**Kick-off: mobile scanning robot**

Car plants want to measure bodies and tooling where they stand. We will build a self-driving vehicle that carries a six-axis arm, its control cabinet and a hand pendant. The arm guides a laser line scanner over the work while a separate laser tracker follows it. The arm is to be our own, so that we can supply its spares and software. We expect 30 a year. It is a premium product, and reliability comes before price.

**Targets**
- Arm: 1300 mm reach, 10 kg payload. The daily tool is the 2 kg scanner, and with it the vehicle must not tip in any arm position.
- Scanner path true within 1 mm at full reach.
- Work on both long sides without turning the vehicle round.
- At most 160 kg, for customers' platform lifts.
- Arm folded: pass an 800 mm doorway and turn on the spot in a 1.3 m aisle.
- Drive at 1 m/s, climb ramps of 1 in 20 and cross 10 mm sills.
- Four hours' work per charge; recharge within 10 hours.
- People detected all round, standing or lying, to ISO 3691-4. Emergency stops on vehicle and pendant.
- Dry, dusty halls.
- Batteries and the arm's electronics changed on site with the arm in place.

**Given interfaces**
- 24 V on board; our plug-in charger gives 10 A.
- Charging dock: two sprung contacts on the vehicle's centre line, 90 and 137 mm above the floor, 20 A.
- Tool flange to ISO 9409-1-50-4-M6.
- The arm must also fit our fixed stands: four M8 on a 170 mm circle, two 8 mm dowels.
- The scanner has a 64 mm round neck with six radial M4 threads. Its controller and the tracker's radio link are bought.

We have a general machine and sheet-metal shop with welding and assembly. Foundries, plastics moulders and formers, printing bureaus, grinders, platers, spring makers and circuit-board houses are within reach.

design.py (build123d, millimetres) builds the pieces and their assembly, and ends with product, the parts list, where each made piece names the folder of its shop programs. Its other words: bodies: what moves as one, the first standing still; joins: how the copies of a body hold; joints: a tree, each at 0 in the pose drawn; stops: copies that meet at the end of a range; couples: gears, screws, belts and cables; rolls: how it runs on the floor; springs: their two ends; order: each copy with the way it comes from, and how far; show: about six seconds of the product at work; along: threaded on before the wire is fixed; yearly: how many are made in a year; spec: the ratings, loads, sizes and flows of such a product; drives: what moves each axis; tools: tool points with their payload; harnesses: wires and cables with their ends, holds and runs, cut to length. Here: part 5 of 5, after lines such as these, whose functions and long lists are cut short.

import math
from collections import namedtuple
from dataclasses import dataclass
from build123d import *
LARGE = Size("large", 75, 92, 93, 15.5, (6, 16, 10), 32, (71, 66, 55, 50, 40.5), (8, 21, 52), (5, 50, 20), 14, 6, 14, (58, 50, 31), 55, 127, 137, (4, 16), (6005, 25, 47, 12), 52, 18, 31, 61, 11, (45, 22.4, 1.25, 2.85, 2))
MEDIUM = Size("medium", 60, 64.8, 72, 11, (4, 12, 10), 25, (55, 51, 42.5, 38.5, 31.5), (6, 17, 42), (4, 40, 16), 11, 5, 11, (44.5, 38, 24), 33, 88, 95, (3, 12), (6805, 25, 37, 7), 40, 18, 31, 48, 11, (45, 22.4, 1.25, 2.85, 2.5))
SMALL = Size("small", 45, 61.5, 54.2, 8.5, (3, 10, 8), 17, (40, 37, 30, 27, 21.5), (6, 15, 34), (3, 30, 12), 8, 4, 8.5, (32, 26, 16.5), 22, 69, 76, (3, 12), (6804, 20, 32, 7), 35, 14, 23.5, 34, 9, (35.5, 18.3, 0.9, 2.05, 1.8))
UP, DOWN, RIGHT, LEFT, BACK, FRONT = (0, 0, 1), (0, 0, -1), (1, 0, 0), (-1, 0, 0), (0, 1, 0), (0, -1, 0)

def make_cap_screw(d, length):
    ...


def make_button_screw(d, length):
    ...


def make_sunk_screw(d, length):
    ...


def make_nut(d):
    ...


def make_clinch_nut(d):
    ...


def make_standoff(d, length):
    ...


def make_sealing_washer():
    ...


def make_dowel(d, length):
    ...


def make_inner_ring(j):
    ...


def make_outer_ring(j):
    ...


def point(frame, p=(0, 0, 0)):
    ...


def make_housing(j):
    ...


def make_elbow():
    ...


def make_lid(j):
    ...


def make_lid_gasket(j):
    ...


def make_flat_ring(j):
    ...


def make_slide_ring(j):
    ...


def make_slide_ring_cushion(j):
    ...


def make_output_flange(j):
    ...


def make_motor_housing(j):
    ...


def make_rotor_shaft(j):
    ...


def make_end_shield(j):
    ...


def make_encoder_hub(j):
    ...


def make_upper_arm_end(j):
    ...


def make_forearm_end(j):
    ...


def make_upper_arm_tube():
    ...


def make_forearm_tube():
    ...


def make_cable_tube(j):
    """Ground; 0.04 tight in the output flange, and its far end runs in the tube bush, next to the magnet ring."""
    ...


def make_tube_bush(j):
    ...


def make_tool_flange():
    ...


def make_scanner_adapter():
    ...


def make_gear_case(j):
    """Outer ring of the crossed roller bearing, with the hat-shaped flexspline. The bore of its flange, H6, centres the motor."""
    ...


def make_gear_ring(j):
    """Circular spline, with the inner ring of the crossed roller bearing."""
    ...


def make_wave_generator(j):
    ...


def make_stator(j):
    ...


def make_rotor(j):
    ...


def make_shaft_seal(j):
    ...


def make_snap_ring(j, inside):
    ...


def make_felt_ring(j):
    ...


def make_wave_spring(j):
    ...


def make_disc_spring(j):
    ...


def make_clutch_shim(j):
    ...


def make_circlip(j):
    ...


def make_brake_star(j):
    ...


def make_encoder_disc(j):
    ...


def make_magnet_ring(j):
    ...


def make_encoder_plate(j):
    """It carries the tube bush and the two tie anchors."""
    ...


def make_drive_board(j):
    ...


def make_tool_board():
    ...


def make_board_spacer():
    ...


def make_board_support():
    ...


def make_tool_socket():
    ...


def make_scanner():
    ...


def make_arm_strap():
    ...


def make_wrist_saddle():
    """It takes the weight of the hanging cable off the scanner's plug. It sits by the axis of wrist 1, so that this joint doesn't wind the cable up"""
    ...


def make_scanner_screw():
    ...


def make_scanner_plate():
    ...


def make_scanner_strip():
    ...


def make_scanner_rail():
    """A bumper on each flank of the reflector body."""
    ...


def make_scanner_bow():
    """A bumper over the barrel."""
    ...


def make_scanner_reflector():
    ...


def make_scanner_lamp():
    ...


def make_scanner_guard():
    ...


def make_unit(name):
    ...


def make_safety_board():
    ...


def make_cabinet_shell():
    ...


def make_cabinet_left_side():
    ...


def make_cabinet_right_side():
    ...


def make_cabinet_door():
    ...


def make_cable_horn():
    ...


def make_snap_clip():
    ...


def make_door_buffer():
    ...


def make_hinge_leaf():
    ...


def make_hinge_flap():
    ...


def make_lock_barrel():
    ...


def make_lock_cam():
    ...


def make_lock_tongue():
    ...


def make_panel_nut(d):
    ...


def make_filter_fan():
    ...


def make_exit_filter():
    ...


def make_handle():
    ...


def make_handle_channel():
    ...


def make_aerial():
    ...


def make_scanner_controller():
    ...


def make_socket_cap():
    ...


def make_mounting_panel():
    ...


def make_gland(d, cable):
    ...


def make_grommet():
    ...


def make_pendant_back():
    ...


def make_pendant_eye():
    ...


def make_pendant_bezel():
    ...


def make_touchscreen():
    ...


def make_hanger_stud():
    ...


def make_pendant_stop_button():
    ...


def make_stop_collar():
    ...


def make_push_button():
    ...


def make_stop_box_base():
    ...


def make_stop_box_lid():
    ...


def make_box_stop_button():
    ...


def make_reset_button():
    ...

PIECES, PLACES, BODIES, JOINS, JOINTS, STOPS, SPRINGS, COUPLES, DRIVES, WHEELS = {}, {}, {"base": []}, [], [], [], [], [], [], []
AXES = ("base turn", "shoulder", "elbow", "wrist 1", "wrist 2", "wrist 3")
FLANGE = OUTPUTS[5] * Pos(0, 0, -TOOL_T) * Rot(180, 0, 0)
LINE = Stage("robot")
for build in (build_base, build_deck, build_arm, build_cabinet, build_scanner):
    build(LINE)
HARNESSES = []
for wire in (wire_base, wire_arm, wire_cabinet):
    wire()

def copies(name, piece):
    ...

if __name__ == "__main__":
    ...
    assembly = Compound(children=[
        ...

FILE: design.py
        *copies("Tube bush large", make_tube_bush(LARGE)),  # Tube bush large
        *copies("Standoff M3x10", make_standoff(3, 10)),  # Standoff M3x10
        *copies("Sunk screw M6x16", make_sunk_screw(6, 16)),  # Sunk screw M6x16
        *copies("Flat ring large", make_flat_ring(LARGE)),  # Flat ring large
        *copies("Upper arm tube", make_upper_arm_tube()),  # Upper arm tube
        *copies("Upper arm end large", make_upper_arm_end(LARGE)),  # Upper arm end large
        *copies("Dowel 5x8", make_dowel(5, 8)),  # Dowel 5x8
        *copies("Upper arm end medium", make_upper_arm_end(MEDIUM)),  # Upper arm end medium
        *copies("Rotor shaft medium", make_rotor_shaft(MEDIUM)),  # Rotor shaft medium
        *copies("Rotor medium", make_rotor(MEDIUM)),  # Rotor medium
        *copies("Inner ring medium", make_inner_ring(MEDIUM)),  # Inner ring medium
        *copies("Outer ring medium", make_outer_ring(MEDIUM)),  # Outer ring medium
        *copies("Motor housing medium", make_motor_housing(MEDIUM)),  # Motor housing medium
        *copies("Stator medium", make_stator(MEDIUM)),  # Stator medium
        *copies("Bore snap ring medium", make_snap_ring(MEDIUM, True)),  # Bore snap ring medium
        *copies("Shaft seal medium", make_shaft_seal(MEDIUM)),  # Shaft seal medium
        *copies("Housing medium", make_housing(MEDIUM)),  # Housing medium
        *copies("Gear case medium", make_gear_case(MEDIUM)),  # Gear case medium
        *copies("Gear ring medium", make_gear_ring(MEDIUM)),  # Gear ring medium
        *copies("Wave generator medium", make_wave_generator(MEDIUM)),  # Wave generator medium
        *copies("Cap screw M4x40", make_cap_screw(4, 40)),  # Cap screw M4x40
        *copies("Output flange medium", make_output_flange(MEDIUM)),  # Output flange medium
        *copies("Cable tube medium", make_cable_tube(MEDIUM)),  # Cable tube medium
        *copies("Slide ring cushion medium", make_slide_ring_cushion(MEDIUM)),  # Slide ring cushion medium
        *copies("Slide ring medium", make_slide_ring(MEDIUM)),  # Slide ring medium
        *copies("Wave spring medium", make_wave_spring(MEDIUM)),  # Wave spring medium
        *copies("End shield medium", make_end_shield(MEDIUM)),  # End shield medium
        *copies("Cap screw M3x12", make_cap_screw(3, 12)),  # Cap screw M3x12
        *copies("Disc spring medium", make_disc_spring(MEDIUM)),  # Disc spring medium
        *copies("Clutch shim medium", make_clutch_shim(MEDIUM)),  # Clutch shim medium
        *copies("Drive board medium", make_drive_board(MEDIUM)),  # Drive board medium
        *copies("Encoder plate medium", make_encoder_plate(MEDIUM)),  # Encoder plate medium
        *copies("Sunk screw M4x12", make_sunk_screw(4, 12)),  # Sunk screw M4x12
        *copies("Flat ring medium", make_flat_ring(MEDIUM)),  # Flat ring medium
        *copies("Elbow", make_elbow()),  # Elbow
        *copies("Forearm tube", make_forearm_tube()),  # Forearm tube
        *copies("Forearm end medium", make_forearm_end(MEDIUM)),  # Forearm end medium
        *copies("Forearm end small", make_forearm_end(SMALL)),  # Forearm end small
        *copies("Rotor shaft small", make_rotor_shaft(SMALL)),  # Rotor shaft small
        *copies("Rotor small", make_rotor(SMALL)),  # Rotor small
        *copies("Inner ring small", make_inner_ring(SMALL)),  # Inner ring small
        *copies("Outer ring small", make_outer_ring(SMALL)),  # Outer ring small
        *copies("Motor housing small", make_motor_housing(SMALL)),  # Motor housing small
        *copies("Stator small", make_stator(SMALL)),  # Stator small
        *copies("Bore snap ring small", make_snap_ring(SMALL, True)),  # Bore snap ring small
        *copies("Shaft snap ring small", make_snap_ring(SMALL, False)),  # Shaft snap ring small
        *copies("Shaft seal small", make_shaft_seal(SMALL)),  # Shaft seal small
        *copies("Housing small", make_housing(SMALL)),  # Housing small
        *copies("Gear case small", make_gear_case(SMALL)),  # Gear case small
        *copies("Gear ring small", make_gear_ring(SMALL)),  # Gear ring small
        *copies("Wave generator small", make_wave_generator(SMALL)),  # Wave generator small
        *copies("Cap screw M3x30", make_cap_screw(3, 30)),  # Cap screw M3x30
        *copies("Output flange small", make_output_flange(SMALL)),  # Output flange small
        *copies("Cable tube small", make_cable_tube(SMALL)),  # Cable tube small
        *copies("Felt ring small", make_felt_ring(SMALL)),  # Felt ring small
        *copies("Slide ring cushion small", make_slide_ring_cushion(SMALL)),  # Slide ring cushion small
        *copies("Slide ring small", make_slide_ring(SMALL)),  # Slide ring small
        *copies("Wave spring small", make_wave_spring(SMALL)),  # Wave spring small
        *copies("End shield small", make_end_shield(SMALL)),  # End shield small
        *copies("Brake star small", make_brake_star(SMALL)),  # Brake star small
        *copies("Disc spring small", make_disc_spring(SMALL)),  # Disc spring small
        *copies("Clutch shim small", make_clutch_shim(SMALL)),  # Clutch shim small
        *copies("Circlip small", make_circlip(SMALL)),  # Circlip small
        *copies("Board support", make_board_support()),  # Board support
        *copies("Drive board small", make_drive_board(SMALL)),  # Drive board small
        *copies("Encoder hub small", make_encoder_hub(SMALL)),  # Encoder hub small
        *copies("Encoder disc small", make_encoder_disc(SMALL)),  # Encoder disc small
        *copies("Magnet ring small", make_magnet_ring(SMALL)),  # Magnet ring small
        *copies("Encoder plate small", make_encoder_plate(SMALL)),  # Encoder plate small
        *copies("Tube bush small", make_tube_bush(SMALL)),  # Tube bush small
        *copies("Sunk screw M3x10", make_sunk_screw(3, 10)),  # Sunk screw M3x10
        *copies("Flat ring small", make_flat_ring(SMALL)),  # Flat ring small
        *copies("Tool flange", make_tool_flange()),  # Tool flange
        *copies("Tool socket", make_tool_socket()),  # Tool socket
        *copies("Board spacer", make_board_spacer()),  # Board spacer
        *copies("Tool board", make_tool_board()),  # Tool board
        *copies("Lid gasket large", make_lid_gasket(LARGE)),  # Lid gasket large
        *copies("Lid large", make_lid(LARGE)),  # Lid large
        *copies("Sealing washer", make_sealing_washer()),  # Sealing washer
        *copies("Button screw M3x8", make_button_screw(3, 8)),  # Button screw M3x8
        *copies("Lid gasket medium", make_lid_gasket(MEDIUM)),  # Lid gasket medium
        *copies("Lid medium", make_lid(MEDIUM)),  # Lid medium
        *copies("Lid gasket small", make_lid_gasket(SMALL)),  # Lid gasket small
        *copies("Lid small", make_lid(SMALL)),  # Lid small
        *copies("Cabinet shell", make_cabinet_shell()),  # Cabinet shell
        *copies("Cabinet left side", make_cabinet_left_side()),  # Cabinet left side
        *copies("Cabinet right side", make_cabinet_right_side()),  # Cabinet right side
        *copies("Hinge leaf", make_hinge_leaf()),  # Hinge leaf
        *copies("Clinch nut M5", make_clinch_nut(5)),  # Clinch nut M5
        *copies("Cable horn", make_cable_horn()),  # Cable horn
        *copies("Snap clip", make_snap_clip()),  # Snap clip
        *copies("Door buffer", make_door_buffer()),  # Door buffer
        *copies("Handle", make_handle()),  # Handle
        *copies("Handle channel", make_handle_channel()),  # Handle channel
        *copies("Aerial", make_aerial()),  # Aerial
        *copies("Gland M16 for 6", make_gland(16, 6)),  # Gland M16 for 6
        *copies("Nut M16", make_nut(16)),  # Nut M16
        *copies("Gland M16 for 8", make_gland(16, 8)),  # Gland M16 for 8
        *copies("Grommet", make_grommet()),  # Grommet
        *copies("Filter fan", make_filter_fan()),  # Filter fan
        *copies("Exit filter", make_exit_filter()),  # Exit filter
        *copies("Button screw M5x8", make_button_screw(5, 8)),  # Button screw M5x8
        *copies("Mounting panel", make_mounting_panel()),  # Mounting panel
        *copies("Standoff M5x10", make_standoff(5, 10)),  # Standoff M5x10
        *copies("Arm converter", make_unit("Arm converter")),  # Arm converter
        *copies("Arm computer", make_unit("Arm computer")),  # Arm computer
        *copies("Computer converter", make_unit("Computer converter")),  # Computer converter
        *copies("Brake resistor", make_unit("Brake resistor")),  # Brake resistor
        *copies("Safety board", make_safety_board()),  # Safety board
        *copies("Scanner controller", make_scanner_controller()),  # Scanner controller
        *copies("Socket cap", make_socket_cap()),  # Socket cap
        *copies("Stop box lid", make_stop_box_lid()),  # Stop box lid
        *copies("Box stop button", make_box_stop_button()),  # Box stop button
        *copies("Reset button", make_reset_button()),  # Reset button
        *copies("Stop box base", make_stop_box_base()),  # Stop box base
        *copies("Gland M12 for 6", make_gland(12, 6)),  # Gland M12 for 6
        *copies("Nut M12", make_nut(12)),  # Nut M12
        *copies("Cabinet door", make_cabinet_door()),  # Cabinet door
        *copies("Hinge flap", make_hinge_flap()),  # Hinge flap
        *copies("Lock barrel", make_lock_barrel()),  # Lock barrel
        *copies("Lock cam", make_lock_cam()),  # Lock cam
        *copies("Lock tongue", make_lock_tongue()),  # Lock tongue
        *copies("Hanger stud", make_hanger_stud()),  # Hanger stud
        *copies("Pendant bezel", make_pendant_bezel()),  # Pendant bezel
        *copies("Stop collar", make_stop_collar()),  # Stop collar
        *copies("Pendant stop button", make_pendant_stop_button()),  # Pendant stop button
        *copies("Push button", make_push_button()),  # Push button
        *copies("Panel nut M16", make_panel_nut(16)),  # Panel nut M16
        *copies("Touchscreen", make_touchscreen()),  # Touchscreen
        *copies("Pendant back", make_pendant_back()),  # Pendant back
        *copies("Pendant eye", make_pendant_eye()),  # Pendant eye
        *copies("Cap screw M3x20", make_cap_screw(3, 20)),  # Cap screw M3x20
        *copies("Scanner adapter", make_scanner_adapter()),  # Scanner adapter
        *copies("Dowel 6x16", make_dowel(6, 16)),  # Dowel 6x16
        *copies("Cap screw M6x14", make_cap_screw(6, 14)),  # Cap screw M6x14
        *copies("Scanner", make_scanner()),  # Scanner
        *copies("Scanner plate", make_scanner_plate()),  # Scanner plate
        *copies("Scanner rail", make_scanner_rail()),  # Scanner rail
        *copies("Scanner bow", make_scanner_bow()),  # Scanner bow
        *copies("Scanner strip", make_scanner_strip()),  # Scanner strip
        *copies("Scanner reflector", make_scanner_reflector()),  # Scanner reflector
        *copies("Scanner screw", make_scanner_screw()),  # Scanner screw
        *copies("Scanner lamp", make_scanner_lamp()),  # Scanner lamp
        *copies("Scanner guard", make_scanner_guard()),  # Scanner guard
        *copies("Arm strap", make_arm_strap()),  # Arm strap
        *copies("Wrist saddle", make_wrist_saddle()),  # Wrist saddle
    ])

product = {
    "name": "Mobile scanning robot",
    "yearly": 30,
    "pieces": PIECES,
    "bodies": BODIES,
    "joins": JOINS,
    "joints": JOINTS,
    "stops": STOPS,
    "springs": SPRINGS,
    "couples": COUPLES,
    "drives": DRIVES,
    "rolls": {"along": FRONT, "wheels": WHEELS},
    "tools": [{"on": "Tool flange-1", "at": point(FLANGE), "payload_kg": 10}],  # the scanner takes 2 of them
    "harnesses": HARNESSES,
    "order": LINE.steps,
    "show": [
        {"move": {"roll": 350}, "seconds": 1.5},
        *({"move": dict(zip(AXES, angles)), "seconds": 1} for angles in ((26, 9, -33, 26, -13, 2), (32, 33, -68, 39, -19, 4), (32, 30, -33, -8, -19, -54), (26, 13, -7, -15, -13, -52), (0,) * 6))],
    "spec": {"grams": 135000,  # an estimate: base 67 kg, arm 28.9, cabinet 17, pendant 1.5, and 20 for deck, riser, radio and scanner
             "volts": 24, "mates": [["Tool flange-1", "PCD 50"], ["Foot-1", "PCD 170"]]},
}
